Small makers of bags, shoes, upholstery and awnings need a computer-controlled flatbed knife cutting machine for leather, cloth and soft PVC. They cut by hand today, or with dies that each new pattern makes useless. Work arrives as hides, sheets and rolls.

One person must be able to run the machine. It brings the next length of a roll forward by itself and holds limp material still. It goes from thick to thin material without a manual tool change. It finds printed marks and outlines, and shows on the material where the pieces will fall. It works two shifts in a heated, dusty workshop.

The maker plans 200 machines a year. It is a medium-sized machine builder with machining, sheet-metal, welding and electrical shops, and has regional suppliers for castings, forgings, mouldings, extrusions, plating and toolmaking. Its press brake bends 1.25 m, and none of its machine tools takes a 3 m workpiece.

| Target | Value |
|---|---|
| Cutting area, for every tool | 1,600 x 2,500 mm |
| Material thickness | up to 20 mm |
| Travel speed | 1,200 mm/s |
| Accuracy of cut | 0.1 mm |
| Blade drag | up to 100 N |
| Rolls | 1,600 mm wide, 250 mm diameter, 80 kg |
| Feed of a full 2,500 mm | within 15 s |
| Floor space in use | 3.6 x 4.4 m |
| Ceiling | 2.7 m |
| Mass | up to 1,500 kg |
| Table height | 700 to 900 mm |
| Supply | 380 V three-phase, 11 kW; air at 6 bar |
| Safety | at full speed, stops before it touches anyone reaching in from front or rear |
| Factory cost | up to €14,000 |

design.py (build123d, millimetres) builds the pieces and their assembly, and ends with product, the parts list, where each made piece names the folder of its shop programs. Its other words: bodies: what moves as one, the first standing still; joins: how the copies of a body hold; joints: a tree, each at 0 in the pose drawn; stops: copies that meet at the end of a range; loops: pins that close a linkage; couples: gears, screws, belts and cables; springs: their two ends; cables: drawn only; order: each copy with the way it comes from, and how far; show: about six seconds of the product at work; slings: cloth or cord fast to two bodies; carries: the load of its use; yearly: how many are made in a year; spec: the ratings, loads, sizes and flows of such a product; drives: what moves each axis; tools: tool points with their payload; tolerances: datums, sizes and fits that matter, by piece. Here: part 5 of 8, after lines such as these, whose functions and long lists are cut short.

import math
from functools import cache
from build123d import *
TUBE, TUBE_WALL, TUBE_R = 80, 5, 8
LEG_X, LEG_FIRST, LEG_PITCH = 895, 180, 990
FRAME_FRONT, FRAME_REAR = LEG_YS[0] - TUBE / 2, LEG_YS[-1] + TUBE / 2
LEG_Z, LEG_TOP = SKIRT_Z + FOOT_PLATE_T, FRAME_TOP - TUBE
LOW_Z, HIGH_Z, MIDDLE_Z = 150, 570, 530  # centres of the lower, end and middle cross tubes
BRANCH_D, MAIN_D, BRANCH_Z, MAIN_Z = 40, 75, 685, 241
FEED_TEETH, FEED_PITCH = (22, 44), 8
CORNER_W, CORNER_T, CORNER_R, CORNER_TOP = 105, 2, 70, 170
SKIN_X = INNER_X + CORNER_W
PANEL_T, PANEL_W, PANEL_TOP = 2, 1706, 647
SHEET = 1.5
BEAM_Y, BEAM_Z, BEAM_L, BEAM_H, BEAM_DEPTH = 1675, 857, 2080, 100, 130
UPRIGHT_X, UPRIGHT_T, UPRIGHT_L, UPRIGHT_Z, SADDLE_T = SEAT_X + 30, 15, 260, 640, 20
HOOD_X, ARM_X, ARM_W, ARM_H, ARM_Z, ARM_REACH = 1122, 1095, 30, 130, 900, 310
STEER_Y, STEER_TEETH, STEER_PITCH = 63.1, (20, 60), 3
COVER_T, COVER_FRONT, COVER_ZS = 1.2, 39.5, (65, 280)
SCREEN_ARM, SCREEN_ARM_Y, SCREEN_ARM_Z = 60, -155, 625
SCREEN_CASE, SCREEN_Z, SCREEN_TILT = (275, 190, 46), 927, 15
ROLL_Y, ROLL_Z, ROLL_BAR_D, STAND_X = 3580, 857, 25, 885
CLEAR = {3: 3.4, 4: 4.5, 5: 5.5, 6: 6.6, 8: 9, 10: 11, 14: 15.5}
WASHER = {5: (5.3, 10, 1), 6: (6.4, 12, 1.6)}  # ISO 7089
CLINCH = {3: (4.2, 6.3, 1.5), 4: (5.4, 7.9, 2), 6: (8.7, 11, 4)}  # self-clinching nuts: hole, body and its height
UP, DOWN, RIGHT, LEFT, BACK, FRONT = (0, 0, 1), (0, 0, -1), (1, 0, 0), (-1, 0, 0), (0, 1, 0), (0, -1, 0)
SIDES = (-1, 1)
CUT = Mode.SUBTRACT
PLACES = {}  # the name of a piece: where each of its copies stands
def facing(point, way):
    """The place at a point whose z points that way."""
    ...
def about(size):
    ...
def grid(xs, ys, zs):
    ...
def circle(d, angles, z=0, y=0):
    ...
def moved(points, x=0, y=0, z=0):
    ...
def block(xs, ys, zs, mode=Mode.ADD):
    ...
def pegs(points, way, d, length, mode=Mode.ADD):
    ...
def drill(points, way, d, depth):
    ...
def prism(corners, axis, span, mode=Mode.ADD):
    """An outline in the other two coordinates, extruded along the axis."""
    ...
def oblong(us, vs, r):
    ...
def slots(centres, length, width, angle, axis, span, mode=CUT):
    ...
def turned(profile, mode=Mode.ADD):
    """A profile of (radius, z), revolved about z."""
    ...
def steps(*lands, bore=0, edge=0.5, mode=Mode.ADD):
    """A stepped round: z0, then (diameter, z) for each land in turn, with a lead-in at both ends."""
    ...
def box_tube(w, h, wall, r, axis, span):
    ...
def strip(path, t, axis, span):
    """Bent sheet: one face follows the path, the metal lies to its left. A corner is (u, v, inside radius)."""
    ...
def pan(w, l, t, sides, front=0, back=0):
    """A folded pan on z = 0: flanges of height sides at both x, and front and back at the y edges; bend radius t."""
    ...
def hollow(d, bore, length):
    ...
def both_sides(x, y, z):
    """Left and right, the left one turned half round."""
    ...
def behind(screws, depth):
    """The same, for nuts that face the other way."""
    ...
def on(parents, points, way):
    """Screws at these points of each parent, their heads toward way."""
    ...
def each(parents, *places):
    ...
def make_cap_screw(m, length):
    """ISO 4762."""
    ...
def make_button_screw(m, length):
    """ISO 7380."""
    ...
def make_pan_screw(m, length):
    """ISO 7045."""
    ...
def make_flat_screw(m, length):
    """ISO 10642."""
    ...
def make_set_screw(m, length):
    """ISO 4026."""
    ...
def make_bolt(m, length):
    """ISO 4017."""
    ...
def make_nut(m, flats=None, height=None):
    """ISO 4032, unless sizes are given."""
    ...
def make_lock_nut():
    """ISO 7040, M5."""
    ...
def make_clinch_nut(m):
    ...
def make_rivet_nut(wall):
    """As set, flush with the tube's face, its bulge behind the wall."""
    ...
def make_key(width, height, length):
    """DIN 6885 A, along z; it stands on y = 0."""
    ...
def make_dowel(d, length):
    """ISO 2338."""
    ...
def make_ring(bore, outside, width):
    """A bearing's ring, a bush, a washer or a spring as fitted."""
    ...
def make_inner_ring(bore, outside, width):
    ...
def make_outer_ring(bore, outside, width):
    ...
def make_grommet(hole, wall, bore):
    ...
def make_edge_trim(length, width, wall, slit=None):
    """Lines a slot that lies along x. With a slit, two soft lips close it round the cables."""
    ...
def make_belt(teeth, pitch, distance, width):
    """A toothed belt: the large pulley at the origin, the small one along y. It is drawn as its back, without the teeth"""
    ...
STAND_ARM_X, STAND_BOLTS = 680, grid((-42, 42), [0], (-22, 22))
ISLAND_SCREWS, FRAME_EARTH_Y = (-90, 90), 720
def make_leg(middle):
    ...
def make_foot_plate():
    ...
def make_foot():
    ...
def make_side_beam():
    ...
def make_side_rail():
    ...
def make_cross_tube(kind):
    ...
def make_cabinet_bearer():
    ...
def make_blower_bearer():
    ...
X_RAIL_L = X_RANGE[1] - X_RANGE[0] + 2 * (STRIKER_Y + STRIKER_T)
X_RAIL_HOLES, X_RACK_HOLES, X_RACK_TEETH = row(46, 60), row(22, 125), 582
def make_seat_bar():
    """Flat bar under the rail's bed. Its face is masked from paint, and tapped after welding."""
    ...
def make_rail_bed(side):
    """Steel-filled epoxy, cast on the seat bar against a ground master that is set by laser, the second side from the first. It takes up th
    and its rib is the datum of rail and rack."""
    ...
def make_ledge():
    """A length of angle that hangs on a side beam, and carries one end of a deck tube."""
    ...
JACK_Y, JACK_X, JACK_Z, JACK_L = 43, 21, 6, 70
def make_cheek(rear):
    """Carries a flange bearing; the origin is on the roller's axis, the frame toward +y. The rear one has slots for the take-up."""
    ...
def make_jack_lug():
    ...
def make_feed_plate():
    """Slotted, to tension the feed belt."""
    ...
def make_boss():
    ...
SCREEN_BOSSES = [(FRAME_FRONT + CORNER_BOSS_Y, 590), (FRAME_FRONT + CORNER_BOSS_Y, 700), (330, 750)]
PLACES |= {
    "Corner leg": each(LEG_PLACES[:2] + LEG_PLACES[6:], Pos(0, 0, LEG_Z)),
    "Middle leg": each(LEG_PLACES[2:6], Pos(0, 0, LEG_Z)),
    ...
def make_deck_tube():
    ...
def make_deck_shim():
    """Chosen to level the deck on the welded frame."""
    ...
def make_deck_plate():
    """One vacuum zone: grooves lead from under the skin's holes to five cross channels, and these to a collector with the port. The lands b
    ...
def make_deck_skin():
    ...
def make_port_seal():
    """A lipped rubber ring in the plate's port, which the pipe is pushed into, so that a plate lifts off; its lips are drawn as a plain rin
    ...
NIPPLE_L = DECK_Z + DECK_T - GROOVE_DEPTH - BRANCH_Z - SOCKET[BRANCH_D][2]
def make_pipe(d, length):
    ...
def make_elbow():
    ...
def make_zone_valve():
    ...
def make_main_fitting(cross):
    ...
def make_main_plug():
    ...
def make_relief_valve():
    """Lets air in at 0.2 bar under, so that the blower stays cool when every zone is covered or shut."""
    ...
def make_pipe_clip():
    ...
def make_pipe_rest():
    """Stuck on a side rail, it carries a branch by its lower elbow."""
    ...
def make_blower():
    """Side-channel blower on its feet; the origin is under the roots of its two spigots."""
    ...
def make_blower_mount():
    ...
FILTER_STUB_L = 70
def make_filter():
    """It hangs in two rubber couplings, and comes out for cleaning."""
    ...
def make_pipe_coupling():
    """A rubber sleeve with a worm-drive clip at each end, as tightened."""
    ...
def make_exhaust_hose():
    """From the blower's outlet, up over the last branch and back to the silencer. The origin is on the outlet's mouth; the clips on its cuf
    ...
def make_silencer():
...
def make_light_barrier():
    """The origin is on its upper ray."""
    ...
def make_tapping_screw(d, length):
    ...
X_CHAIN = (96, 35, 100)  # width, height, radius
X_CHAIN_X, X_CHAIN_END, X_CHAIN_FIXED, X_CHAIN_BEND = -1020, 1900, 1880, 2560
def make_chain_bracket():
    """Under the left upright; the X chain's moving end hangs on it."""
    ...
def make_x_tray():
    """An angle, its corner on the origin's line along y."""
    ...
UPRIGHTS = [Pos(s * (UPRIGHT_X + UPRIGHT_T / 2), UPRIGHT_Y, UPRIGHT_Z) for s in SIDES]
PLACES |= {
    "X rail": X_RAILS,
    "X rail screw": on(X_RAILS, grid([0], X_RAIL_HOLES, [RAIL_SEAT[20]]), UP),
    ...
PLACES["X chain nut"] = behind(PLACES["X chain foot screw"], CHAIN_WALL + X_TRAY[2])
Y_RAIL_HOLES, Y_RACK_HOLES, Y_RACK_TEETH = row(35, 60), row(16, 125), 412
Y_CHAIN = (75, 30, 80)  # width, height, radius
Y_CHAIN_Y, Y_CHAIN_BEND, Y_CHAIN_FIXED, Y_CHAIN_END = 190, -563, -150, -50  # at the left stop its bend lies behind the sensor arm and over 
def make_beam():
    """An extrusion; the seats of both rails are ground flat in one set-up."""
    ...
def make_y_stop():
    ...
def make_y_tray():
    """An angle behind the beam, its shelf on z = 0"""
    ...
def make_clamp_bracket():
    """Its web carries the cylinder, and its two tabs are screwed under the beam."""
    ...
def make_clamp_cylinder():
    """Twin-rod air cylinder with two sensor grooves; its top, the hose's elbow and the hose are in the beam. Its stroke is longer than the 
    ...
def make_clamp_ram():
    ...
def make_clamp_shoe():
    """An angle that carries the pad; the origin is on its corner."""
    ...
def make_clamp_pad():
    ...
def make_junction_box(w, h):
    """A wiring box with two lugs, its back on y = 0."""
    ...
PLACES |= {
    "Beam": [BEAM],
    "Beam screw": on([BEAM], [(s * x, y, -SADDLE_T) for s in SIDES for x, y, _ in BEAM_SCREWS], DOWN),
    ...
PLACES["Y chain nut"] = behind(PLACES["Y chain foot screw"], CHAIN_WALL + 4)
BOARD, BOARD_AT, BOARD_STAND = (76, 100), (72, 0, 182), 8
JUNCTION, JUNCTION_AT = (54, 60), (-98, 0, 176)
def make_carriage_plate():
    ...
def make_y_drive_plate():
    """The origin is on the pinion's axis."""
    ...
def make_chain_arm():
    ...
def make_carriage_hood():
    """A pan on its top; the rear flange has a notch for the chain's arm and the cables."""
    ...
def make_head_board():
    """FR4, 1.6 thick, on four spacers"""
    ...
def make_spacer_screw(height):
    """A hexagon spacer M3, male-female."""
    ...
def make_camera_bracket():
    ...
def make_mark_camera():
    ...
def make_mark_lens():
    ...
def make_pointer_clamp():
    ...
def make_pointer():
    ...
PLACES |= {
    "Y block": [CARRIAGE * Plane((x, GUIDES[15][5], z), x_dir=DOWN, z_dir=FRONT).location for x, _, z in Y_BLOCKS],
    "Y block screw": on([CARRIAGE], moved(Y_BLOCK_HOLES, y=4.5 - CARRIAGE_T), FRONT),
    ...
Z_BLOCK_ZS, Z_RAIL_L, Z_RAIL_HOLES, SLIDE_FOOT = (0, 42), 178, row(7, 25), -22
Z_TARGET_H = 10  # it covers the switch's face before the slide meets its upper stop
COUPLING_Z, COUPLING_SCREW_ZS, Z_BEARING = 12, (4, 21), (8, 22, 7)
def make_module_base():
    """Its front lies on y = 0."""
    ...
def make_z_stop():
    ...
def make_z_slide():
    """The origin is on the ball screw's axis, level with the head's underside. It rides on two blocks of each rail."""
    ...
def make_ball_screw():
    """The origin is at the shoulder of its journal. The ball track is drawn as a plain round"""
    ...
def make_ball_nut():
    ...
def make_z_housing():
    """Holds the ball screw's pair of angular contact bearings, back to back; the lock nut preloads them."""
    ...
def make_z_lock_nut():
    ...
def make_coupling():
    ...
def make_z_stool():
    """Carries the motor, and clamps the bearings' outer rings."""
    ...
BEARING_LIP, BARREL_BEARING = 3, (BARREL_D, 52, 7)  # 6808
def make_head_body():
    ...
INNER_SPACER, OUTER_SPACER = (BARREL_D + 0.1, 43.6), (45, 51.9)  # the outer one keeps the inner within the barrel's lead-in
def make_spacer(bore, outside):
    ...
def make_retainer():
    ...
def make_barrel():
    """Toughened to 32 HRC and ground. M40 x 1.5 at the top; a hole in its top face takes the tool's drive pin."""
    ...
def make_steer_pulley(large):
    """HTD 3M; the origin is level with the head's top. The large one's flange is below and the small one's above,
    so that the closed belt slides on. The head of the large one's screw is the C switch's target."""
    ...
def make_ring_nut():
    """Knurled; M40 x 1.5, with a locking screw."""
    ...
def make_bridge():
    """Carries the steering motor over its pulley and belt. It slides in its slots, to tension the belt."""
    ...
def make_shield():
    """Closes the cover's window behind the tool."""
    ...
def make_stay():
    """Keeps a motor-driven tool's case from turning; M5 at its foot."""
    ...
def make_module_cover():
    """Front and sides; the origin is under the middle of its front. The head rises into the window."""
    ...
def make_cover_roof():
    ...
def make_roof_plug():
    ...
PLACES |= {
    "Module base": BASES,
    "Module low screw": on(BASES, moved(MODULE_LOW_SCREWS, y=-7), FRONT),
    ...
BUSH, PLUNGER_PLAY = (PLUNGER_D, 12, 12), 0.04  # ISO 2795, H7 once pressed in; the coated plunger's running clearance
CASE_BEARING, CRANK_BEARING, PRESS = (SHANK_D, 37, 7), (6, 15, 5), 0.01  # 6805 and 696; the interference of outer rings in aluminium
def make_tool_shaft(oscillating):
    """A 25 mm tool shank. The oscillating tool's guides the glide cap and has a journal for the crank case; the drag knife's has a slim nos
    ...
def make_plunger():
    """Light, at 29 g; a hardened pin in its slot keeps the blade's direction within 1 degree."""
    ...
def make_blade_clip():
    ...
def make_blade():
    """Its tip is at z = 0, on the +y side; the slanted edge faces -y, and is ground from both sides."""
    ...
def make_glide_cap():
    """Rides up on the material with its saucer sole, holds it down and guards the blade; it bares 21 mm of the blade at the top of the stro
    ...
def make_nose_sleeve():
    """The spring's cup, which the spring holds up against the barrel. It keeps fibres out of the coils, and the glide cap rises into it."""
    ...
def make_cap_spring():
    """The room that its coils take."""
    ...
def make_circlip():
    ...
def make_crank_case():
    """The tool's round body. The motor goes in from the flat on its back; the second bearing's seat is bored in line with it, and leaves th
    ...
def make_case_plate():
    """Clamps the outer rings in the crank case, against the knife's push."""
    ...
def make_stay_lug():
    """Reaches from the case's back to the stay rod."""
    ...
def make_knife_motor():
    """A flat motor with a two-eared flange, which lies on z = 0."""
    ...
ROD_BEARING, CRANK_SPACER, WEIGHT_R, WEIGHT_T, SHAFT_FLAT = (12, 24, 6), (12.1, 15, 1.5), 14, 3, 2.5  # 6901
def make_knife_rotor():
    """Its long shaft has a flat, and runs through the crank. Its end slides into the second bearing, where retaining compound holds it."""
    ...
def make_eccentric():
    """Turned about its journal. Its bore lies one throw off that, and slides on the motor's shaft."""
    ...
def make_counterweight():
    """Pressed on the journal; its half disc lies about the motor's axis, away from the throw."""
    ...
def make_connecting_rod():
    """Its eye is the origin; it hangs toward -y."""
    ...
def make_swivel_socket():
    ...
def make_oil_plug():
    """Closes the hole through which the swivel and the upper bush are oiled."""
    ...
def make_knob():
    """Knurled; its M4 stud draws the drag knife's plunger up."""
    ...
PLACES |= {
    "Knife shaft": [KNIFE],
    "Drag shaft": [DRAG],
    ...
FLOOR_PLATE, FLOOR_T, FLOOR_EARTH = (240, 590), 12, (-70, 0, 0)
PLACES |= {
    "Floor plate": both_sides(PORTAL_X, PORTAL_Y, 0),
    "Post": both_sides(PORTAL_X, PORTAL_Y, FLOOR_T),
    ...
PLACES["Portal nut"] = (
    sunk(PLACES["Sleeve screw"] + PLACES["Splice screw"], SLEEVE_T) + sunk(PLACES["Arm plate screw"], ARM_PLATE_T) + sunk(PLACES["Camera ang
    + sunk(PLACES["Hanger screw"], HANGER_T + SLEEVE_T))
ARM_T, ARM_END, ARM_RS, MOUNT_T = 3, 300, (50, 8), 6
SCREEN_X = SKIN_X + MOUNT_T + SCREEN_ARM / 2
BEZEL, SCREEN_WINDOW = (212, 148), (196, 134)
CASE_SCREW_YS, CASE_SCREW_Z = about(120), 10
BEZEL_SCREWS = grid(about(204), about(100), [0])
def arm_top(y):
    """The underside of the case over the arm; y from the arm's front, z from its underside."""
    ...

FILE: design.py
@cache
def make_arm_side(inner):
    w, end = SCREEN_ARM, ARM_END - SCREEN_ARM_Y
    with BuildPart() as p:
        prism([(0, arm_top(0)), (0, 0, ARM_RS[0]), (end, 0), (end, w), (w, w, ARM_RS[1]), (w, arm_top(w))], "x", about(ARM_T))
        if inner:
            drill([(-ARM_T / 2, SCREEN_CABLE_HOLE[0] - SCREEN_ARM_Y, w / 2)], RIGHT, 26, ARM_T)
    return p.part


@cache
def make_arm_strip(outer):
    w, end = SCREEN_ARM, ARM_END - SCREEN_ARM_Y
    path = [(0, arm_top(0)), (0, 0, ARM_RS[0] - ARM_T), (end, 0, ARM_T), (end, w - ARM_T)] if outer else [(end, w), (w, w, ARM_RS[1]), (w, arm_top(w - ARM_T))]
    with BuildPart() as p:
        strip(path, ARM_T, "x", about(w - 2 * ARM_T))
    return p.part


@cache
def make_arm_mount():
    (y0, z0), (_, z1), (y2, z2) = [(y - SCREEN_ARM_Y, z - SCREEN_ARM_Z) for y, z in SCREEN_BOSSES]
    with BuildPart() as p:
        prism([(y0 - 18, z0 - 18, 10), (y2 + 18, z0 + 10, 10), (y2 + 18, z2 + 18, 10), (y0 - 18, z1 + 22, 10)], "x", (0, MOUNT_T))
        drill([(0, y0, z0), (0, y0, z1), (0, y2, z2)], RIGHT, CLEAR[8], MOUNT_T)
        drill([(0, SCREEN_CABLE_HOLE[0] - SCREEN_ARM_Y, SCREEN_ARM / 2)], RIGHT, 26, MOUNT_T)
    return p.part


@cache
def make_arm_bush():
    """Lines the cable's way through the arm, its mount and the corner cover"""
    with BuildPart() as p:
        steps(-CORNER_T, (25.8, 0), (26, MOUNT_T + ARM_T), (27.5, MOUNT_T + ARM_T + 2), bore=20)
    return p.part


@cache
def make_screen_tray():
    """The floor of the case, welded on the arm."""
    w, depth, _ = SCREEN_CASE
    with BuildPart() as p:
        pan(w - 2 * SHEET, depth - 2 * SHEET - 1, 2, 22)
        drill([(0, 0, 0)], UP, 36, 2)
        for s in SIDES:
            drill(grid([s * (w / 2 - SHEET)], CASE_SCREW_YS, [CASE_SCREW_Z + 3]), (-s, 0, 0), CLINCH[4][0], 2)
    return p.part


@cache
def make_screen_case():
    """A pan on its top."""
    w, depth, high = SCREEN_CASE
    with BuildPart() as p:
        pan(w, depth, SHEET, high, high, high)
        prism(oblong(about(SCREEN_WINDOW[0]), about(SCREEN_WINDOW[1]), 1), "z", (0, SHEET), CUT)
        drill(BEZEL_SCREWS, UP, CLEAR[3], SHEET)
        for s in SIDES:
            drill(grid([s * w / 2], CASE_SCREW_YS, [high - CASE_SCREW_Z - 3]), (-s, 0, 0), 4.8, SHEET)
    return p.part


@cache
def make_touchscreen():
    with BuildPart() as p:
        prism(oblong(about(BEZEL[0]), about(BEZEL[1]), 6), "z", (0, 6))
        block(about(SCREEN_WINDOW[0] - 1), about(SCREEN_WINDOW[1] - 1), (-30, 0))
        block(about(BEZEL[0] - 14), about(BEZEL[1] - 14), (4.5, 6), CUT)
        drill(BEZEL_SCREWS, UP, 3, 5.2)
    return p.part


@cache
def make_screen_glass():
    with BuildPart() as p:
        block(about(BEZEL[0] - 14), about(BEZEL[1] - 14), (4.5, 5.7))
    return p.part


SCREEN_ARM_PLACE = Pos(SCREEN_X, SCREEN_ARM_Y, SCREEN_ARM_Z)
SCREEN = Pos(SCREEN_X, SCREEN_ARM_Y + SCREEN_ARM / 2, SCREEN_Z) * Rot(SCREEN_TILT, 0, 0)
SCREEN_TOP = SCREEN * Pos(0, 0, SCREEN_CASE[2])
PLACES |= {
    "Inner arm side": [SCREEN_ARM_PLACE * Pos((ARM_T - SCREEN_ARM) / 2, 0, 0)],
    "Outer arm side": [SCREEN_ARM_PLACE * Pos((SCREEN_ARM - ARM_T) / 2, 0, 0)],
    "Outer arm strip": [SCREEN_ARM_PLACE],
    "Inner arm strip": [SCREEN_ARM_PLACE],
    "Arm mount": [Pos(SKIN_X, SCREEN_ARM_Y, SCREEN_ARM_Z)],
    "Arm grommet": [facing((SKIN_X, *SCREEN_CABLE_HOLE), RIGHT)],
    "Arm mount screw": [facing((SKIN_X + MOUNT_T, y, z), RIGHT) for y, z in SCREEN_BOSSES],
    "Screen tray": [SCREEN],
    "Screen case": [SCREEN_TOP * Rot(0, 180, 0)],
    "Screen case screw": [SCREEN * facing((s * SCREEN_CASE[0] / 2, y, CASE_SCREW_Z + 3), (s, 0, 0)) for s in SIDES for y in CASE_SCREW_YS],
    "Touchscreen": [SCREEN_TOP],
    "Screen glass": [SCREEN_TOP],
    "Bezel screw": on([SCREEN_TOP], moved(BEZEL_SCREWS, z=-SHEET), DOWN),
}
PLACES["Screen tray nut"] = behind(PLACES["Screen case screw"], SHEET + 2)


# ---------------------------------------------------------------- roll stand
STAND_TUBE, STAND_FOOT_T, STAND_POST = 50, 8, (10, 50)
STAND_ARM_L = ROLL_Y - STAND_TUBE / 2 - FRAME_REAR - PANEL_T - STAND_FOOT_T
POST_DROP, CRADLE_T, CRADLE_SCREWS = 31, 12, grid([0], about(28), [-45])
STAND_POST_L = ROLL_Z - POST_DROP - HIGH_Z - STAND_TUBE / 2
BAR_ROLLER, ROLLER_SHIM, ROLLER_ANGLE = (8, 22, 7), (8.1, 12, 1), 45  # 608
BAR_ROLLERS = [(0, y, z) for y, z, _ in circle(ROLL_BAR_D + BAR_ROLLER[1], (270 - ROLLER_ANGLE, 270 + ROLLER_ANGLE))]
COLLAR_D, COLLAR_CONE, COLLAR_L = 50, 8, 22
ROLL_BAR_XS, ROLL_XS, ROLL_D, DISC_X = (-1070, 980), (-590, 735), 112, 765


@cache
def make_stand_foot():
    with BuildPart() as p:
        prism(oblong(about(116), about(76), 6), "y", (0, STAND_FOOT_T))
        drill(STAND_BOLTS, BACK, CLEAR[8], STAND_FOOT_T)
    return p.part


@cache
def make_stand_tube(length):
    with BuildPart() as p:
        box_tube(STAND_TUBE, STAND_TUBE, 4, 6, "y", about(length))
        drill([(0, 0, -STAND_TUBE / 2)], UP, 5.5, 4)  # vent for welding
    return p.part


@cache
def make_stand_post():
    with BuildPart() as p:
        block(about(STAND_POST[0]), about(STAND_POST[1]), (-STAND_POST_L, 0))
        drill(moved(CRADLE_SCREWS, -STAND_POST[0] / 2, 0, POST_DROP), RIGHT, 5, STAND_POST[0])
    return p.part


@cache
def make_cradle():
    """The bar lies on its two ball bearings, and turns clear of its notch."""
    with BuildPart() as p:
        prism(oblong(about(50), (-55, 24), 4), "x", (0, CRADLE_T))
        slots([(0, 20)], 40 + ROLL_BAR_D + 2, ROLL_BAR_D + 2, 90, "x", (0, CRADLE_T))
        drill(CRADLE_SCREWS, RIGHT, CLEAR[5], CRADLE_T)
        drill(BAR_ROLLERS, RIGHT, 8, CRADLE_T)
    return p.part


@cache
def make_roll_bar():
    with BuildPart() as p:
        pegs([(0, 0, 0)], UP, ROLL_BAR_D, ROLL_BAR_XS[1] - ROLL_BAR_XS[0])
    return p.part


@cache
def make_collar():
    with BuildPart() as p:
        steps(0, (45, 16), bore=ROLL_BAR_D + 0.1)
        drill([(22.5, 0, 8)], LEFT, 6, 12)
    return p.part


@cache
def make_bar_collar():
    """Its cone leads the bar into the cradles."""
    r, bore = COLLAR_D / 2, ROLL_BAR_D / 2 + 0.05
    with BuildPart() as p:
        turned([(bore, 0), (16, 0), (r, COLLAR_CONE), (r, COLLAR_L - 0.5), (r - 0.5, COLLAR_L), (bore, COLLAR_L)])
        drill([(r, 0, (COLLAR_CONE + COLLAR_L) / 2)], LEFT, 6, r)
    return p.part


@cache
def make_roll_disc():
    with BuildPart() as p:
        hollow(135, ROLL_BAR_D + 0.5, 5)
    return p.part


@cache
def make_roll():
    with BuildPart() as p:
        hollow(ROLL_D, ROLL_BAR_D + 0.2, ROLL_XS[1] - ROLL_XS[0])
    return p.part


STAND_FEET = [Pos(s * STAND_ARM_X, FRAME_REAR + PANEL_T, HIGH_Z) for s in SIDES]
CRADLES = both_sides(STAND_X + STAND_POST[0] / 2, ROLL_Y, ROLL_Z)
ROLLER_AXLES = on(CRADLES, BAR_ROLLERS, LEFT)
BAR_AT = lambda x: facing((x, ROLL_Y, ROLL_Z), (math.copysign(1, x), 0, 0)) * Rot(0, 0, math.copysign(90, x))
COLLAR_X = STAND_X + STAND_POST[0] / 2 + CRADLE_T + 0.3
PLACES |= {
    "Stand foot": STAND_FEET,
    "Stand screw": on(STAND_FEET, moved(STAND_BOLTS, y=STAND_FOOT_T), BACK),
    "Stand nut": on(STAND_FEET, moved(STAND_BOLTS, y=-PANEL_T), BACK),
    "Stand arm": each(STAND_FEET, Pos(0, STAND_FOOT_T + STAND_ARM_L / 2, 0)),
    "Stand tube": [Pos(0, ROLL_Y, HIGH_Z) * Rot(0, 0, 90)],
    "Tube plug": [facing((s * (STAND_X + 20), ROLL_Y, HIGH_Z), (s, 0, 0)) for s in SIDES],
    "Stand post": both_sides(STAND_X, ROLL_Y, ROLL_Z - POST_DROP),
    "Cradle": CRADLES,
    "Cradle screw": on(CRADLES, moved(CRADLE_SCREWS, x=CRADLE_T), RIGHT),
    "Bar roller outer": each(ROLLER_AXLES, Pos(0, 0, ROLLER_SHIM[2])),
    "Bar roller inner": each(ROLLER_AXLES, Pos(0, 0, ROLLER_SHIM[2])),
    "Bar roller shim": each(ROLLER_AXLES, Pos(0, 0, 0), Pos(0, 0, ROLLER_SHIM[2] + BAR_ROLLER[2])),
    "Bar roller screw": each(ROLLER_AXLES, Pos(0, 0, 2 * ROLLER_SHIM[2] + BAR_ROLLER[2])),
    "Roll bar": [facing((ROLL_BAR_XS[0], ROLL_Y, ROLL_Z), RIGHT)],
    "Bar collar": [BAR_AT(s * COLLAR_X) for s in SIDES],
    "Disc collar": [BAR_AT(s * (DISC_X + 2.5)) for s in SIDES],
    "Roll disc": [BAR_AT(s * (DISC_X - 2.5)) for s in SIDES],
    "Collar screw": [BAR_AT(s * x) * facing((ROLL_BAR_D / 2 + 10, 0, z), RIGHT) for s in SIDES for x, z in ((DISC_X + 2.5, 8), (COLLAR_X, (COLLAR_CONE + COLLAR_L) / 2))],
    "Material roll": [facing((ROLL_XS[0], ROLL_Y, ROLL_Z), RIGHT)],
}


# ---------------------------------------------------------------- earth points, each masked from paint: chassis, both side beams, left upright, portal's left foot
EARTHS = [
    CHASSIS * facing((EARTH_X, 0, EARTH_Z), FRONT), *[facing((s * LEG_X, FRAME_EARTH_Y, LEG_TOP), DOWN) for s in SIDES],
    UPRIGHTS[0] * facing((-UPRIGHT_T / 2, *UPRIGHT_EARTH), LEFT), PLACES["Floor plate"][0] * Pos(FLOOR_EARTH) * Pos(0, 0, FLOOR_T)]
PLACES |= {"Earth lock washer": EARTHS, "Earth lug": each(EARTHS, Pos(0, 0, EARTH_WASHER_T)), "Earth screw": each(EARTHS, Pos(0, 0, EARTH_WASHER_T + EARTH_LUG_T))}


# ---------------------------------------------------------------- bought parts with several uses; their copies are numbered on from one use to the next
USES = {
    "Frame rivet nut": ["Blower nut", "Panel nut", "Stand nut"],
    "Clinch nut": ["Control plate nut", "Fan nut", "Air set nut", "Screen tray nut", "Isolator nut"],
    "Unit screw": ["Chassis unit screw", "Inverter screw", "Air set screw", "Isolator screw"],
    "Pipe elbow": ["Deck elbow", "Upper elbow", "Lower elbow"],
    "Panel screw": ["Front panel screw", "Rear panel screw", "Corner screw"],
    "Push button nut": ["Stop button nut", "Button nut"],
    "Cable grommet": ["Hose grommet", "Sensor arm grommet"],
    "Flag screw": ["X flag screw", "Y flag screw"],
    "Gantry dowel": ["Upright dowel", "Saddle dowel", "Module dowel"],
    "Chain foot screw": ["X chain foot screw", "Y chain foot screw"],
    "Chain nut": ["X chain nut", "Y chain nut"],
    "Home switch": ["X switch", "Y switch", "Z switch", "C switch"],
    "Switch screw": ["X switch screw", "Y switch screw", "Z switch screw", "C switch screw", "Mark camera screw"],
    "Carriage screw": ["Y drive screw", "Chain arm screw", "Camera bracket screw"],
    "Cover screw": ["Stop plate screw", "USB screw", "Shield screw", "Module cover screw", "Bezel screw", "Board screw"],
    "Socket screw M8x16": ["Deck tube screw", "Blower screw"],
    "Socket screw M8x20": ["Gearmotor screw", "Arm plate screw", "Bar roller screw"],
    "Socket screw M8x25": ["X stop screw", "Stand screw", "Arm mount screw"],
    "Socket screw M5x12": ["Deck screw", "Saddle clip screw", "Idler screw"],
    "Socket screw M5x16": ["Chain bracket screw", "Y servo screw"],
    "Socket screw M5x20": ["X block screw", "X rack screw", "Y rack screw", "Module high screw", "Cradle screw"],
    "Socket screw M4x10": ["Junction screw", "Barrel pulley screw", "Cylinder screw", "Projector screw"],
    "Socket screw M4x12": ["Y block screw", "Z housing screw", "Z servo screw", "C servo screw", "Z stop screw"],
    "Button screw M8x20": ["Sleeve screw", "Splice screw", "Camera angle screw", "Chassis screw"],
    "Button screw M5x10": ["Silencer screw", "X chain head screw", "Y tray screw"],
    "Button screw M4x10": ["Mullion screw", "Top cover screw", "End hood screw"],
    "Button screw M4x6": ["Latch screw", "Control plate screw"],
    "Button screw M3x8": ["Knife motor screw", "Shoe screw"],
    "Flat screw M3x8": ["Retainer screw", "Case plate screw", "Knife driver screw"],
    "Set screw M6x10": ["Feed pulley screw", "Cross rod screw", "Collar screw"],
    "Set screw M5x8": ["X pinion screw", "Y pinion screw", "Tool set screw"],
    "Set screw M4x8": ["Pointer set screw", "Ring nut screw"],
    "Set screw M4x6": ["X input screw", "Blade screw"],
    "Set screw M3x4": ["C pulley screw", "Stay set screw", "Tool cover screw"],
}
PLACES |= {piece: [place for use in uses for place in PLACES[use]] for piece, uses in USES.items()}
FIRST = {use: (piece, sum(len(PLACES[before]) for before in uses[:k])) for piece, uses in USES.items() for k, use in enumerate(uses)}

if __name__ == "__main__":
    assembly = Compound(children=[
        *[at * make_leg(False) for at in PLACES["Corner leg"]],  # Corner leg
        *[at * make_leg(True) for at in PLACES["Middle leg"]],  # Middle leg
        *[at * make_foot_plate() for at in PLACES["Foot plate"]],  # Foot plate
        *[at * make_foot() for at in PLACES["Levelling foot"]],  # Levelling foot
        *[at * make_nut(20) for at in PLACES["Foot nut"]],  # Foot nut
        *[at * make_side_beam() for at in PLACES["Side beam"]],  # Side beam
        *[at * make_side_rail() for at in PLACES["Side rail"]],  # Side rail
        *[at * make_cross_tube("front") for at in PLACES["Front cross tube"]],  # Front cross tube
        *[at * make_cross_tube("rear") for at in PLACES["Rear cross tube"]],  # Rear cross tube
        *[at * make_cross_tube("low") for at in PLACES["Low end tube"]],  # Low end tube
        *[at * make_cross_tube("middle") for at in PLACES["Middle cross tube"]],  # Middle cross tube
        *[at * make_cross_tube("main") for at in PLACES["Low middle tube"]],  # Low middle tube
        *[at * make_cabinet_bearer() for at in PLACES["Cabinet bearer"]],  # Cabinet bearer
        *[at * make_blower_bearer() for at in PLACES["Blower bearer"]],  # Blower bearer
        *[at * make_seat_bar() for at in PLACES["Seat bar"]],  # Seat bar
        *[at * make_rail_bed(-1) for at in PLACES["Left rail bed"]],  # Left rail bed
        *[at * make_rail_bed(1) for at in PLACES["Right rail bed"]],  # Right rail bed
        *[at * make_ledge() for at in PLACES["Deck ledge"]],  # Deck ledge
        *[at * make_cheek(False) for at in PLACES["Front cheek"]],  # Front cheek
        *[at * make_cheek(True) for at in PLACES["Rear cheek"]],  # Rear cheek
        *[at * make_jack_lug() for at in PLACES["Jack lug"]],  # Jack lug
        *[at * make_feed_plate() for at in PLACES["Gearmotor plate"]],  # Gearmotor plate
        *[at * make_boss() for at in PLACES["Frame boss"]],  # Frame boss
        *[at * make_deck_tube() for at in PLACES["Deck tube"]],  # Deck tube
        *[at * make_deck_shim() for at in PLACES["Deck shim"]],  # Deck shim
        *[at * make_cap_screw(8, 16) for at in PLACES["Socket screw M8x16"]],  # Socket screw M8x16
        *[at * make_deck_plate() for at in PLACES["Deck plate"]],  # Deck plate
        *[at * make_deck_skin() for at in PLACES["Deck skin"]],  # Deck skin
        *[at * make_port_seal() for at in PLACES["Port seal"]],  # Port seal
        *[at * make_cap_screw(5, 12) for at in PLACES["Socket screw M5x12"]],  # Socket screw M5x12
        *[at * make_pipe(BRANCH_D, NIPPLE_L) for at in PLACES["Deck nipple"]],  # Deck nipple
        *[at * make_pipe(BRANCH_D, NIPPLE_L) for at in PLACES["Valve nipple"]],  # Valve nipple
        *[at * make_elbow() for at in PLACES["Pipe elbow"]],  # Pipe elbow
        *[at * make_pipe(BRANCH_D, UPPER_PIPE_L) for at in PLACES["Upper pipe"]],  # Upper pipe
        *[at * make_pipe(BRANCH_D, DROP_PIPE_L) for at in PLACES["Drop pipe"]],  # Drop pipe
        *[at * make_pipe(BRANCH_D, LOWER_PIPE_L) for at in PLACES["Lower pipe"]],  # Lower pipe
        *[at * make_zone_valve() for at in PLACES["Zone valve"]],  # Zone valve
        *[at * make_main_fitting(True) for at in PLACES["Main cross"]],  # Main cross
        *[at * make_main_fitting(False) for at in PLACES["Main tee"]],  # Main tee
        *[at * make_pipe(MAIN_D, MAIN_PIPE_LS[0]) for at in PLACES["Main pipe"]],  # Main pipe
        *[at * make_pipe(MAIN_D, MAIN_PIPE_LS[1]) for at in PLACES["Tee pipe"]],  # Tee pipe
        *[at * make_pipe(MAIN_D, MAIN_PIPE_LS[2]) for at in PLACES["Tail pipe"]],  # Tail pipe
        *[at * make_main_plug() for at in PLACES["Main plug"]],  # Main plug
        *[at * make_relief_valve() for at in PLACES["Relief valve"]],  # Relief valve
        *[at * make_pipe_clip() for at in PLACES["Pipe saddle"]],  # Pipe saddle
        *[at * make_pipe_rest() for at in PLACES["Pipe rest"]],  # Pipe rest
        *[at * make_blower() for at in PLACES["Blower"]],  # Blower
        *[at * make_blower_mount() for at in PLACES["Blower mount"]],  # Blower mount
        *[at * make_rivet_nut(TUBE_WALL) for at in PLACES["Frame rivet nut"]],  # Frame rivet nut
        *[at * make_pipe(MAIN_D, FILTER_STUB_L) for at in PLACES["Filter stub"]],  # Filter stub
        *[at * make_filter() for at in PLACES["Air filter"]],  # Air filter
        *[at * make_pipe_coupling() for at in PLACES["Pipe coupling"]],  # Pipe coupling
        *[at * make_exhaust_hose() for at in PLACES["Exhaust hose"]],  # Exhaust hose
        *[at * make_silencer() for at in PLACES["Silencer"]],  # Silencer
        *[at * make_button_screw(5, 10) for at in PLACES["Button screw M5x10"]],  # Button screw M5x10
        *[at * make_valve_island() for at in PLACES["Valve island"]],  # Valve island
        *[at * make_cap_screw(5, 35) for at in PLACES["Island screw"]],  # Island screw
        *[at * make_felt() for at in PLACES["Felt"]],  # Felt
        *[at * make_roller_tube() for at in PLACES["Roller tube"]],  # Roller tube
        *[at * make_roller_disc() for at in PLACES["Roller disc"]],  # Roller disc
        *[at * make_stub(True) for at in PLACES["Drive stub"]],  # Drive stub
        *[at * make_key(*STUB_KEY) for at in PLACES["Drive key"]],  # Drive key
        *[at * make_stub(False) for at in PLACES["Roller stub"]],  # Roller stub
        *[at * make_flange_housing() for at in PLACES["Flange housing"]],  # Flange housing
        *[at * make_flange_insert() for at in PLACES["Flange insert"]],  # Flange insert
        *[at * make_set_screw(6, 6) for at in PLACES["Insert screw"]],  # Insert screw
        *[at * make_bolt(14, 40) for at in PLACES["Flange bolt"]],  # Flange bolt
        *[at * make_nut(14) for at in PLACES["Flange nut"]],  # Flange nut
        *[at * make_bolt(10, JACK_L) for at in PLACES["Jack screw"]],  # Jack screw
        *[at * make_nut(10) for at in PLACES["Jack nut"]],  # Jack nut
        *[at * make_idler_shell() for at in PLACES["Idler shell"]],  # Idler shell
        *[at * make_idler_axle() for at in PLACES["Idler axle"]],  # Idler axle
        *[at * make_idler_bracket() for at in PLACES["Idler bracket"]],  # Idler bracket
        *[at * make_gearmotor() for at in PLACES["Gearmotor"]],  # Gearmotor
        *[at * make_gearmotor_shaft() for at in PLACES["Gearmotor shaft"]],  # Gearmotor shaft
        *[at * make_cap_screw(8, 20) for at in PLACES["Socket screw M8x20"]],  # Socket screw M8x20
        *[at * make_feed_pulley(True) for at in PLACES["Roller pulley"]],  # Roller pulley
        *[at * make_feed_pulley(False) for at in PLACES["Gearmotor pulley"]],  # Gearmotor pulley
        *[at * make_set_screw(6, 10) for at in PLACES["Set screw M6x10"]],  # Set screw M6x10
        *[at * make_belt(FEED_TEETH, FEED_PITCH, FEED_DISTANCE, FEED_BELT_W) for at in PLACES["Feed belt"]],  # Feed belt
        *[at * make_end_panel(True) for at in PLACES["Front panel"]],  # Front panel
        *[at * make_end_panel(False) for at in PLACES["Rear panel"]],  # Rear panel
        *[at * make_button_screw(8, 20) for at in PLACES["Panel screw"]],  # Panel screw
        *[at * make_door(False) for at in PLACES["Left door"]],  # Left door
        *[at * make_door(True) for at in PLACES["Right door"]],  # Right door
        *[at * make_hinge_lug() for at in PLACES["Hinge lug"]],  # Hinge lug
        *[at * make_pivot_screw() for at in PLACES["Pivot screw"]],  # Pivot screw
        *[at * make_mullion() for at in PLACES["Mullion"]],  # Mullion
        *[at * make_door_fitting(0) for at in PLACES["Door magnet"]],  # Door magnet
        *[at * make_door_fitting(1.5) for at in PLACES["Door switch"]],  # Door switch
        *[at * make_button_screw(4, 10) for at in PLACES["Button screw M4x10"]],  # Button screw M4x10
        *[at * make_latch_body() for at in PLACES["Latch body"]],  # Latch body
        *[at * make_latch_handle() for at in PLACES["Latch handle"]],  # Latch handle
        *[at * make_latch_cam() for at in PLACES["Latch cam"]],  # Latch cam
        *[at * make_pan_screw(4, 6) for at in PLACES["Latch cam screw"]],  # Latch cam screw
        *[at * make_button_screw(4, 6) for at in PLACES["Button screw M4x6"]],  # Button screw M4x6
        *[at * make_side_panel("left") for at in PLACES["Left side panel"]],  # Left side panel
        *[at * make_side_panel("right") for at in PLACES["Right side panel"]],  # Right side panel
        *[at * make_side_panel("vented") for at in PLACES["Side panel"]],  # Side panel
        *[at * make_grommet(CABLE_WAY, SHEET, 30) for at in PLACES["Corner grommet"]],  # Corner grommet
        *[at * make_edge_trim(CHAIN_SLOT_L, CABLE_WAY, SHEET) for at in PLACES["Chain slot trim"]],  # Chain slot trim
        *[at * make_button_screw(5, 8) for at in PLACES["Side panel screw"]],  # Side panel screw
        *[at * make_top_cover() for at in PLACES["Top cover"]],  # Top cover
        *[at * make_corner_wrap("left") for at in PLACES["Left wrap"]],  # Left wrap
        *[at * make_corner_wrap("right") for at in PLACES["Right wrap"]],  # Right wrap
        *[at * make_corner_wrap("rear") for at in PLACES["Rear wrap"]],  # Rear wrap
        *[at * make_inner_wall(FRONT_GAP) for at in PLACES["Front inner wall"]],  # Front inner wall
        *[at * make_inner_wall(REAR_GAP) for at in PLACES["Rear inner wall"]],  # Rear inner wall
        *[at * make_outer_wall(FRONT_GAP) for at in PLACES["Left outer wall"]],  # Left outer wall
        *[at * make_outer_wall(FRONT_GAP, True) for at in PLACES["Right outer wall"]],  # Right outer wall
        *[at * make_outer_wall(REAR_GAP) for at in PLACES["Rear outer wall"]],  # Rear outer wall
        *[at * make_gap_strip() for at in PLACES["Gap strip"]],  # Gap strip
        *[at * make_stop_plate() for at in PLACES["Stop plate"]],  # Stop plate
        *[at * make_button_screw(3, 6) for at in PLACES["Cover screw"]],  # Cover screw
        *[at * make_clinch_nut(3) for at in PLACES["Stop plate nut"]],  # Stop plate nut
        *[at * make_clinch_nut(4) for at in PLACES["Clinch nut"]],  # Clinch nut
        *[at * make_stop_button() for at in PLACES["Stop button"]],  # Stop button
        *[at * make_nut(22, 26, 5) for at in PLACES["Push button nut"]],  # Push button nut
        *[at * make_control_plate() for at in PLACES["Control plate"]],  # Control plate
        *[at * make_panel_button(False) for at in PLACES["Start button"]],  # Start button
        *[at * make_panel_button(True) for at in PLACES["Selector"]],  # Selector
        *[at * make_usb_socket() for at in PLACES["USB socket"]],  # USB socket
        *[at * make_cabinet_shell() for at in PLACES["Cabinet shell"]],  # Cabinet shell
        *[at * make_cabinet_roof() for at in PLACES["Cabinet roof"]],  # Cabinet roof
        *[at * make_cabinet_end() for at in PLACES["Cabinet end"]],  # Cabinet end
        *[at * make_boss() for at in PLACES["Cabinet boss"]],  # Cabinet boss
        *[at * make_button_screw(5, 8) for at in PLACES["Cabinet screw"]],  # Cabinet screw
        *[at * make_edge_trim(CABLE_SLOT_L, CABLE_WAY, SHEET, 3) for at in PLACES["Cabinet slot trim"]],  # Cabinet slot trim
        *[at * make_chassis() for at in PLACES["Chassis"]],  # Chassis
        *[at * make_clinch_nut(6) for at in PLACES["Earth nut"]],  # Earth nut
        *[at * make_grommet(14, PANEL_T, 9) for at in PLACES["Cable grommet"]],  # Cable grommet
        *[at * make_unit("Blower inverter") for at in PLACES["Blower inverter"]],  # Blower inverter
        *[at * make_unit("Computer") for at in PLACES["Computer"]],  # Computer

        *[at * make_inverter_plate() for at in PLACES["Inverter plate"]],  # Inverter plate
        *[at * make_cap_screw(5, 10) for at in PLACES["Inverter plate screw"]],  # Inverter plate screw
        *[at * make_unit("Feed inverter") for at in PLACES["Feed inverter"]],  # Feed inverter
        *[at * make_unit("Axis drive") for at in PLACES["Axis drive"]],  # Axis drive
        *[at * make_unit("Head drive") for at in PLACES["Head drive"]],  # Head drive
        *[at * make_unit("Controller") for at in PLACES["Controller"]],  # Controller
        *[at * make_unit("Power supply") for at in PLACES["Power supply"]],  # Power supply
        *[at * make_unit("Safety relay") for at in PLACES["Safety relay"]],  # Safety relay
        *[at * make_unit("Contactor") for at in PLACES["Contactor"]],  # Contactor
        *[at * make_unit("Mains filter") for at in PLACES["Mains filter"]],  # Mains filter
        *[at * make_unit("Main breaker") for at in PLACES["Main breaker"]],  # Main breaker
        *[at * make_unit("Drive breaker") for at in PLACES["Drive breaker"]],  # Drive breaker
        *[at * make_unit("Service breaker") for at in PLACES["Service breaker"]],  # Service breaker
        *[at * make_unit("Earth terminal") for at in PLACES["Earth terminal"]],  # Earth terminal
        *[at * make_cap_screw(4, 8) for at in PLACES["Unit screw"]],  # Unit screw
        *[at * make_fan() for at in PLACES["Cabinet fan"]],  # Cabinet fan
        *[at * make_fan_filter() for at in PLACES["Fan filter"]],  # Fan filter
        *[at * make_cabinet_seal() for at in PLACES["Cabinet seal"]],  # Cabinet seal
        *[at * make_cap_screw(4, 30) for at in PLACES["Fan screw"]],  # Fan screw
        *[at * make_mains_gland() for at in PLACES["Mains gland"]],  # Mains gland
        *[at * make_nut(25, 32, 6) for at in PLACES["Mains gland nut"]],  # Mains gland nut
        *[at * make_air_set() for at in PLACES["Air set"]],  # Air set
        *[at * make_isolator() for at in PLACES["Isolator"]],  # Isolator
        *[at * make_rail(20, X_RAIL_L, len(X_RAIL_HOLES), 60) for at in PLACES["X rail"]],  # X rail
        *[at * make_cap_screw(5, 18) for at in PLACES["X rail screw"]],  # X rail screw
        *[at * make_guide_block(20) for at in PLACES["X block"]],  # X block
        *[at * make_cap_screw(5, 20) for at in PLACES["Socket screw M5x20"]],  # Socket screw M5x20
        *[at * make_rack(X_RACK_TEETH, len(X_RACK_HOLES), 125) for at in PLACES["X rack"]],  # X rack
        *[at * make_flag(*X_FLAG) for at in PLACES["X flag"]],  # X flag
        *[at * make_flat_screw(5, 30) for at in PLACES["Flag screw"]],  # Flag screw
        *[at * make_x_stop() for at in PLACES["X stop"]],  # X stop
        *[at * make_cap_screw(8, 25) for at in PLACES["Socket screw M8x25"]],  # Socket screw M8x25
        *[at * make_x_buffer() for at in PLACES["X buffer"]],  # X buffer
        *[at * make_upright() for at in PLACES["Upright"]],  # Upright
        *[at * make_striker() for at in PLACES["X striker"]],  # X striker
        *[at * make_cap_screw(6, 30) for at in PLACES["Striker screw"]],  # Striker screw
        *[at * make_pinion_guard() for at in PLACES["Pinion guard"]],  # Pinion guard
        *[at * make_tapping_screw(4.2, 25) for at in PLACES["Guard screw"]],  # Guard screw
        *[at * make_reducer(80) for at in PLACES["X reducer"]],  # X reducer
        *[at * make_reducer_output(80) for at in PLACES["X reducer output"]],  # X reducer output
        *[at * make_reducer_input(80) for at in PLACES["X reducer input"]],  # X reducer input
        *[at * make_set_screw(4, 6) for at in PLACES["Set screw M4x6"]],  # Set screw M4x6
        *[at * make_bolt(6, 25) for at in PLACES["X reducer screw"]],  # X reducer screw
        *[at * make_ring(*WASHER[6]) for at in PLACES["X reducer washer"]],  # X reducer washer
        *[at * make_pinion(REDUCERS[80][3]) for at in PLACES["X pinion"]],  # X pinion
        *[at * make_set_screw(5, 8) for at in PLACES["Set screw M5x8"]],  # Set screw M5x8
        *[at * make_servo(80, X_SERVO_L) for at in PLACES["X servo"]],  # X servo
        *[at * make_servo_rotor(80, X_SERVO_L) for at in PLACES["X rotor"]],  # X rotor
        *[at * make_cap_screw(6, 20) for at in PLACES["X servo screw"]],  # X servo screw
        *[at * make_switch() for at in PLACES["Home switch"]],  # Home switch
        *[at * make_cap_screw(3, 10) for at in PLACES["Switch screw"]],  # Switch screw
        *[at * make_saddle(-1) for at in PLACES["Left saddle"]],  # Left saddle
        *[at * make_saddle(1) for at in PLACES["Right saddle"]],  # Right saddle
        *[at * make_cap_screw(6, 25) for at in PLACES["Saddle screw"]],  # Saddle screw
        *[at * make_dowel(6, 20) for at in PLACES["Gantry dowel"]],  # Gantry dowel
        *[at * make_drive_hood() for at in PLACES["Drive hood"]],  # Drive hood
        *[at * make_button_screw(4, 8) for at in PLACES["Drive hood screw"]],  # Drive hood screw
        *[at * make_end_hood() for at in PLACES["End hood"]],  # End hood
        *[at * make_sensor_arm(-1) for at in PLACES["Left sensor arm"]],  # Left sensor arm
        *[at * make_sensor_arm(1) for at in PLACES["Right sensor arm"]],  # Right sensor arm
        *[at * make_cap_screw(6, 12) for at in PLACES["Sensor arm screw"]],  # Sensor arm screw
        *[at * make_sensor_cap() for at in PLACES["Sensor cap"]],  # Sensor cap
        *[at * make_arm_tail(-1) for at in PLACES["Left arm tail"]],  # Left arm tail
        *[at * make_arm_tail(1) for at in PLACES["Right arm tail"]],  # Right arm tail
        *[at * make_arm_step() for at in PLACES["Arm step"]],  # Arm step
        *[at * make_tube_plug(ARM_W, TAIL_H, ARM_WALL, 3) for at in PLACES["Tail plug"]],  # Tail plug
        *[at * make_light_barrier() for at in PLACES["Light barrier"]],  # Light barrier
        *[at * make_tapping_screw(2.9, 9.5) for at in PLACES["Sensor cap screw"]],  # Sensor cap screw
        *[at * make_chain_bracket() for at in PLACES["Chain bracket"]],  # Chain bracket
        *[at * make_cap_screw(5, 16) for at in PLACES["Socket screw M5x16"]],  # Socket screw M5x16
        *[at * make_x_tray() for at in PLACES["X chain tray"]],  # X chain tray
        *[at * make_button_screw(5, 12) for at in PLACES["X tray screw"]],  # X tray screw
        *[at * make_chain(*X_CHAIN, X_CHAIN_BEND - X_CHAIN_FIXED, X_CHAIN_BEND - X_CHAIN_END) for at in PLACES["X chain"]],  # X chain
        *[at * make_button_screw(5, 16) for at in PLACES["Chain foot screw"]],  # Chain foot screw
        *[at * make_lock_nut() for at in PLACES["Chain nut"]],  # Chain nut
        *[at * make_beam() for at in PLACES["Beam"]],  # Beam
        *[at * make_cap_screw(8, 30) for at in PLACES["Beam screw"]],  # Beam screw
        *[at * make_rail(15, BEAM_L, len(Y_RAIL_HOLES), 60) for at in PLACES["Y rail"]],  # Y rail
        *[at * make_cap_screw(4, 16) for at in PLACES["Y rail screw"]],  # Y rail screw
        *[at * make_rack(Y_RACK_TEETH, len(Y_RACK_HOLES), 125) for at in PLACES["Y rack"]],  # Y rack
        *[at * make_flag(*Y_FLAG) for at in PLACES["Y flag"]],  # Y flag
        *[at * make_y_stop() for at in PLACES["Y stop"]],  # Y stop
        *[at * make_cap_screw(5, 50) for at in PLACES["Y stop screw"]],  # Y stop screw
        *[at * make_buffer() for at in PLACES["Y buffer"]],  # Y buffer
        *[at * make_y_tray() for at in PLACES["Y chain tray"]],  # Y chain tray
        *[at * make_chain(*Y_CHAIN, Y_CHAIN_FIXED - Y_CHAIN_BEND, Y_CHAIN_END - Y_CHAIN_BEND) for at in PLACES["Y chain"]],  # Y chain
        *[at * make_button_screw(5, 12) for at in PLACES["Y chain head screw"]],  # Y chain head screw
        *[at * make_clamp_bracket() for at in PLACES["Clamp bracket"]],  # Clamp bracket
        *[at * make_clamp_cylinder() for at in PLACES["Clamp cylinder"]],  # Clamp cylinder
        *[at * make_clamp_ram() for at in PLACES["Clamp ram"]],  # Clamp ram
        *[at * make_clamp_shoe() for at in PLACES["Clamp shoe"]],  # Clamp shoe
        *[at * make_clamp_pad() for at in PLACES["Clamp pad"]],  # Clamp pad
        *[at * make_cap_screw(5, 12) for at in PLACES["Clamp screw"]],  # Clamp screw
        *[at * make_cap_screw(4, 10) for at in PLACES["Socket screw M4x10"]],  # Socket screw M4x10
        *[at * make_guide_block(15) for at in PLACES["Y block"]],  # Y block
        *[at * make_cap_screw(4, 12) for at in PLACES["Socket screw M4x12"]],  # Socket screw M4x12
        *[at * make_carriage_plate() for at in PLACES["Carriage plate"]],  # Carriage plate
        *[at * make_y_drive_plate() for at in PLACES["Y drive plate"]],  # Y drive plate
        *[at * make_cap_screw(4, 20) for at in PLACES["Carriage screw"]],  # Carriage screw
        *[at * make_reducer(60) for at in PLACES["Y reducer"]],  # Y reducer
        *[at * make_reducer_output(60) for at in PLACES["Y reducer output"]],  # Y reducer output
        *[at * make_reducer_input(60) for at in PLACES["Y reducer input"]],  # Y reducer input
        *[at * make_set_screw(4, 4) for at in PLACES["Y input screw"]],  # Y input screw
        *[at * make_bolt(5, 20) for at in PLACES["Y reducer screw"]],  # Y reducer screw
        *[at * make_ring(*WASHER[5]) for at in PLACES["Y reducer washer"]],  # Y reducer washer
        *[at * make_pinion(REDUCERS[60][3]) for at in PLACES["Y pinion"]],  # Y pinion
        *[at * make_servo(60, Y_SERVO_L) for at in PLACES["Y servo"]],  # Y servo
        *[at * make_servo_rotor(60, Y_SERVO_L) for at in PLACES["Y rotor"]],  # Y rotor
        *[at * make_chain_arm() for at in PLACES["Chain arm"]],  # Chain arm
        *[at * make_carriage_hood() for at in PLACES["Carriage hood"]],  # Carriage hood
        *[at * make_button_screw(4, 8) for at in PLACES["Carriage hood screw"]],  # Carriage hood screw
        *[at * make_head_board() for at in PLACES["Head board"]],  # Head board
        *[at * make_spacer_screw(BOARD_STAND) for at in PLACES["Board spacer"]],  # Board spacer
        *[at * make_junction_box(*JUNCTION) for at in PLACES["Junction box"]],  # Junction box
        *[at * make_camera_bracket() for at in PLACES["Camera bracket"]],  # Camera bracket
        *[at * make_mark_camera() for at in PLACES["Mark camera"]],  # Mark camera
        *[at * make_mark_lens() for at in PLACES["Mark lens"]],  # Mark lens
        *[at * make_pointer_clamp() for at in PLACES["Pointer clamp"]],  # Pointer clamp
        *[at * make_cap_screw(4, 50) for at in PLACES["Pointer clamp screw"]],  # Pointer clamp screw
        *[at * make_pointer() for at in PLACES["Pointer"]],  # Pointer
        *[at * make_set_screw(4, 8) for at in PLACES["Set screw M4x8"]],  # Set screw M4x8
        *[at * make_module_base() for at in PLACES["Module base"]],  # Module base
        *[at * make_cap_screw(5, 25) for at in PLACES["Module low screw"]],  # Module low screw
        *[at * make_rail(12, Z_RAIL_L, len(Z_RAIL_HOLES), 25) for at in PLACES["Z rail"]],  # Z rail
        *[at * make_cap_screw(3, 10) for at in PLACES["Z rail screw"]],  # Z rail screw
        *[at * make_guide_block(12) for at in PLACES["Z block"]],  # Z block
        *[at * make_cap_screw(3, 20) for at in PLACES["Z block screw"]],  # Z block screw
        *[at * make_z_stop() for at in PLACES["Z stop"]],  # Z stop
        *[at * make_z_slide() for at in PLACES["Z slide"]],  # Z slide
        *[at * make_spacer_screw(Z_TARGET_H) for at in PLACES["Z target screw"]],  # Z target screw
        *[at * make_ball_screw() for at in PLACES["Ball screw"]],  # Ball screw
        *[at * make_ball_nut() for at in PLACES["Ball nut"]],  # Ball nut
        *[at * make_cap_screw(4, 14) for at in PLACES["Ball nut screw"]],  # Ball nut screw
        *[at * make_z_housing() for at in PLACES["Z housing"]],  # Z housing
        *[at * make_outer_ring(*Z_BEARING) for at in PLACES["Z bearing outer"]],  # Z bearing outer
        *[at * make_inner_ring(*Z_BEARING) for at in PLACES["Z bearing inner"]],  # Z bearing inner
        *[at * make_z_lock_nut() for at in PLACES["Z lock nut"]],  # Z lock nut
        *[at * make_coupling() for at in PLACES["Z coupling"]],  # Z coupling
        *[at * make_set_screw(4, 5) for at in PLACES["Coupling screw"]],  # Coupling screw
        *[at * make_z_stool() for at in PLACES["Z stool"]],  # Z stool
        *[at * make_cap_screw(4, 50) for at in PLACES["Z stool screw"]],  # Z stool screw
        *[at * make_servo(40, Z_SERVO_L) for at in PLACES["Z servo"]],  # Z servo
        *[at * make_servo_rotor(40, Z_SERVO_L) for at in PLACES["Z rotor"]],  # Z rotor
        *[at * make_head_body() for at in PLACES["Head body"]],  # Head body
        *[at * make_cap_screw(4, 20) for at in PLACES["Head screw"]],  # Head screw
        *[at * make_dowel(4, 12) for at in PLACES["Head dowel"]],  # Head dowel
        *[at * make_outer_ring(*BARREL_BEARING) for at in PLACES["Barrel bearing outer"]],  # Barrel bearing outer
        *[at * make_inner_ring(*BARREL_BEARING) for at in PLACES["Barrel bearing inner"]],  # Barrel bearing inner
        *[at * make_spacer(*OUTER_SPACER) for at in PLACES["Outer spacer"]],  # Outer spacer
        *[at * make_spacer(*INNER_SPACER) for at in PLACES["Inner spacer"]],  # Inner spacer
        *[at * make_retainer() for at in PLACES["Retainer"]],  # Retainer
        *[at * make_flat_screw(3, 8) for at in PLACES["Flat screw M3x8"]],  # Flat screw M3x8
        *[at * make_barrel() for at in PLACES["Barrel"]],  # Barrel
        *[at * make_steer_pulley(True) for at in PLACES["Barrel pulley"]],  # Barrel pulley
        *[at * make_ring_nut() for at in PLACES["Ring nut"]],  # Ring nut
        *[at * make_belt(STEER_TEETH, STEER_PITCH, STEER_Y, 9) for at in PLACES["Steering belt"]],  # Steering belt
        *[at * make_bridge() for at in PLACES["Bridge"]],  # Bridge
        *[at * make_cap_screw(4, 35) for at in PLACES["Bridge screw"]],  # Bridge screw
        *[at * make_servo(40, C_SERVO_L) for at in PLACES["C servo"]],  # C servo
        *[at * make_servo_rotor(40, C_SERVO_L) for at in PLACES["C rotor"]],  # C rotor
        *[at * make_steer_pulley(False) for at in PLACES["C pulley"]],  # C pulley
        *[at * make_set_screw(3, 4) for at in PLACES["Set screw M3x4"]],  # Set screw M3x4
        *[at * make_shield() for at in PLACES["Shield"]],  # Shield
        *[at * make_stay() for at in PLACES["Stay rod"]],  # Stay rod
        *[at * make_module_cover() for at in PLACES["Module cover"]],  # Module cover
        *[at * make_cover_roof() for at in PLACES["Cover roof"]],  # Cover roof
        *[at * make_roof_plug() for at in PLACES["Roof plug"]],  # Roof plug
        *[at * make_grommet(11, COVER_T, 8) for at in PLACES["Cover grommet"]],  # Cover grommet
        *[at * make_tool_shaft(True) for at in PLACES["Knife shaft"]],  # Knife shaft
        *[at * make_tool_shaft(False) for at in PLACES["Drag shaft"]],  # Drag shaft
        *[at * make_dowel(3, 10) for at in PLACES["Drive pin"]],  # Drive pin
        *[at * make_ring(*BUSH) for at in PLACES["Plunger bush"]],  # Plunger bush
        *[at * make_plunger() for at in PLACES["Plunger"]],  # Plunger
        *[at * make_dowel(3, 10) for at in PLACES["Key pin"]],  # Key pin
        *[at * make_blade_clip() for at in PLACES["Blade clip"]],  # Blade clip
        *[at * make_blade() for at in PLACES["Blade"]],  # Blade
        *[at * make_nose_sleeve() for at in PLACES["Nose sleeve"]],  # Nose sleeve
        *[at * make_glide_cap() for at in PLACES["Glide cap"]],  # Glide cap
        *[at * make_set_screw(3, 8) for at in PLACES["Cap pin"]],  # Cap pin
        *[at * make_cap_spring() for at in PLACES["Cap spring"]],  # Cap spring
        *[at * make_knob() for at in PLACES["Draw knob"]],  # Draw knob
        *[at * make_outer_ring(*CASE_BEARING) for at in PLACES["Case bearing outer"]],  # Case bearing outer
        *[at * make_inner_ring(*CASE_BEARING) for at in PLACES["Case bearing inner"]],  # Case bearing inner
        *[at * make_circlip() for at in PLACES["Circlip"]],  # Circlip
        *[at * make_crank_case() for at in PLACES["Crank case"]],  # Crank case
        *[at * make_oil_plug() for at in PLACES["Oil plug"]],  # Oil plug
        *[at * make_case_plate() for at in PLACES["Case plate"]],  # Case plate
        *[at * make_button_screw(3, 8) for at in PLACES["Button screw M3x8"]],  # Button screw M3x8
        *[at * make_outer_ring(*CRANK_BEARING) for at in PLACES["Crank bearing outer"]],  # Crank bearing outer
        *[at * make_inner_ring(*CRANK_BEARING) for at in PLACES["Crank bearing inner"]],  # Crank bearing inner
        *[at * make_stay_lug() for at in PLACES["Stay lug"]],  # Stay lug
        *[at * make_cap_screw(3, 12) for at in PLACES["Stay lug screw"]],  # Stay lug screw
        *[at * make_knife_motor() for at in PLACES["Knife motor"]],  # Knife motor
        *[at * make_knife_rotor() for at in PLACES["Knife rotor"]],  # Knife rotor
        *[at * make_eccentric() for at in PLACES["Eccentric"]],  # Eccentric
        *[at * make_set_screw(3, 6) for at in PLACES["Eccentric screw"]],  # Eccentric screw
        *[at * make_counterweight() for at in PLACES["Counterweight"]],  # Counterweight
        *[at * make_ring(*CRANK_SPACER) for at in PLACES["Crank spacer"]],  # Crank spacer
        *[at * make_outer_ring(*ROD_BEARING) for at in PLACES["Rod bearing outer"]],  # Rod bearing outer
        *[at * make_inner_ring(*ROD_BEARING) for at in PLACES["Rod bearing inner"]],  # Rod bearing inner
        *[at * make_connecting_rod() for at in PLACES["Connecting rod"]],  # Connecting rod
        *[at * make_swivel_socket() for at in PLACES["Swivel socket"]],  # Swivel socket
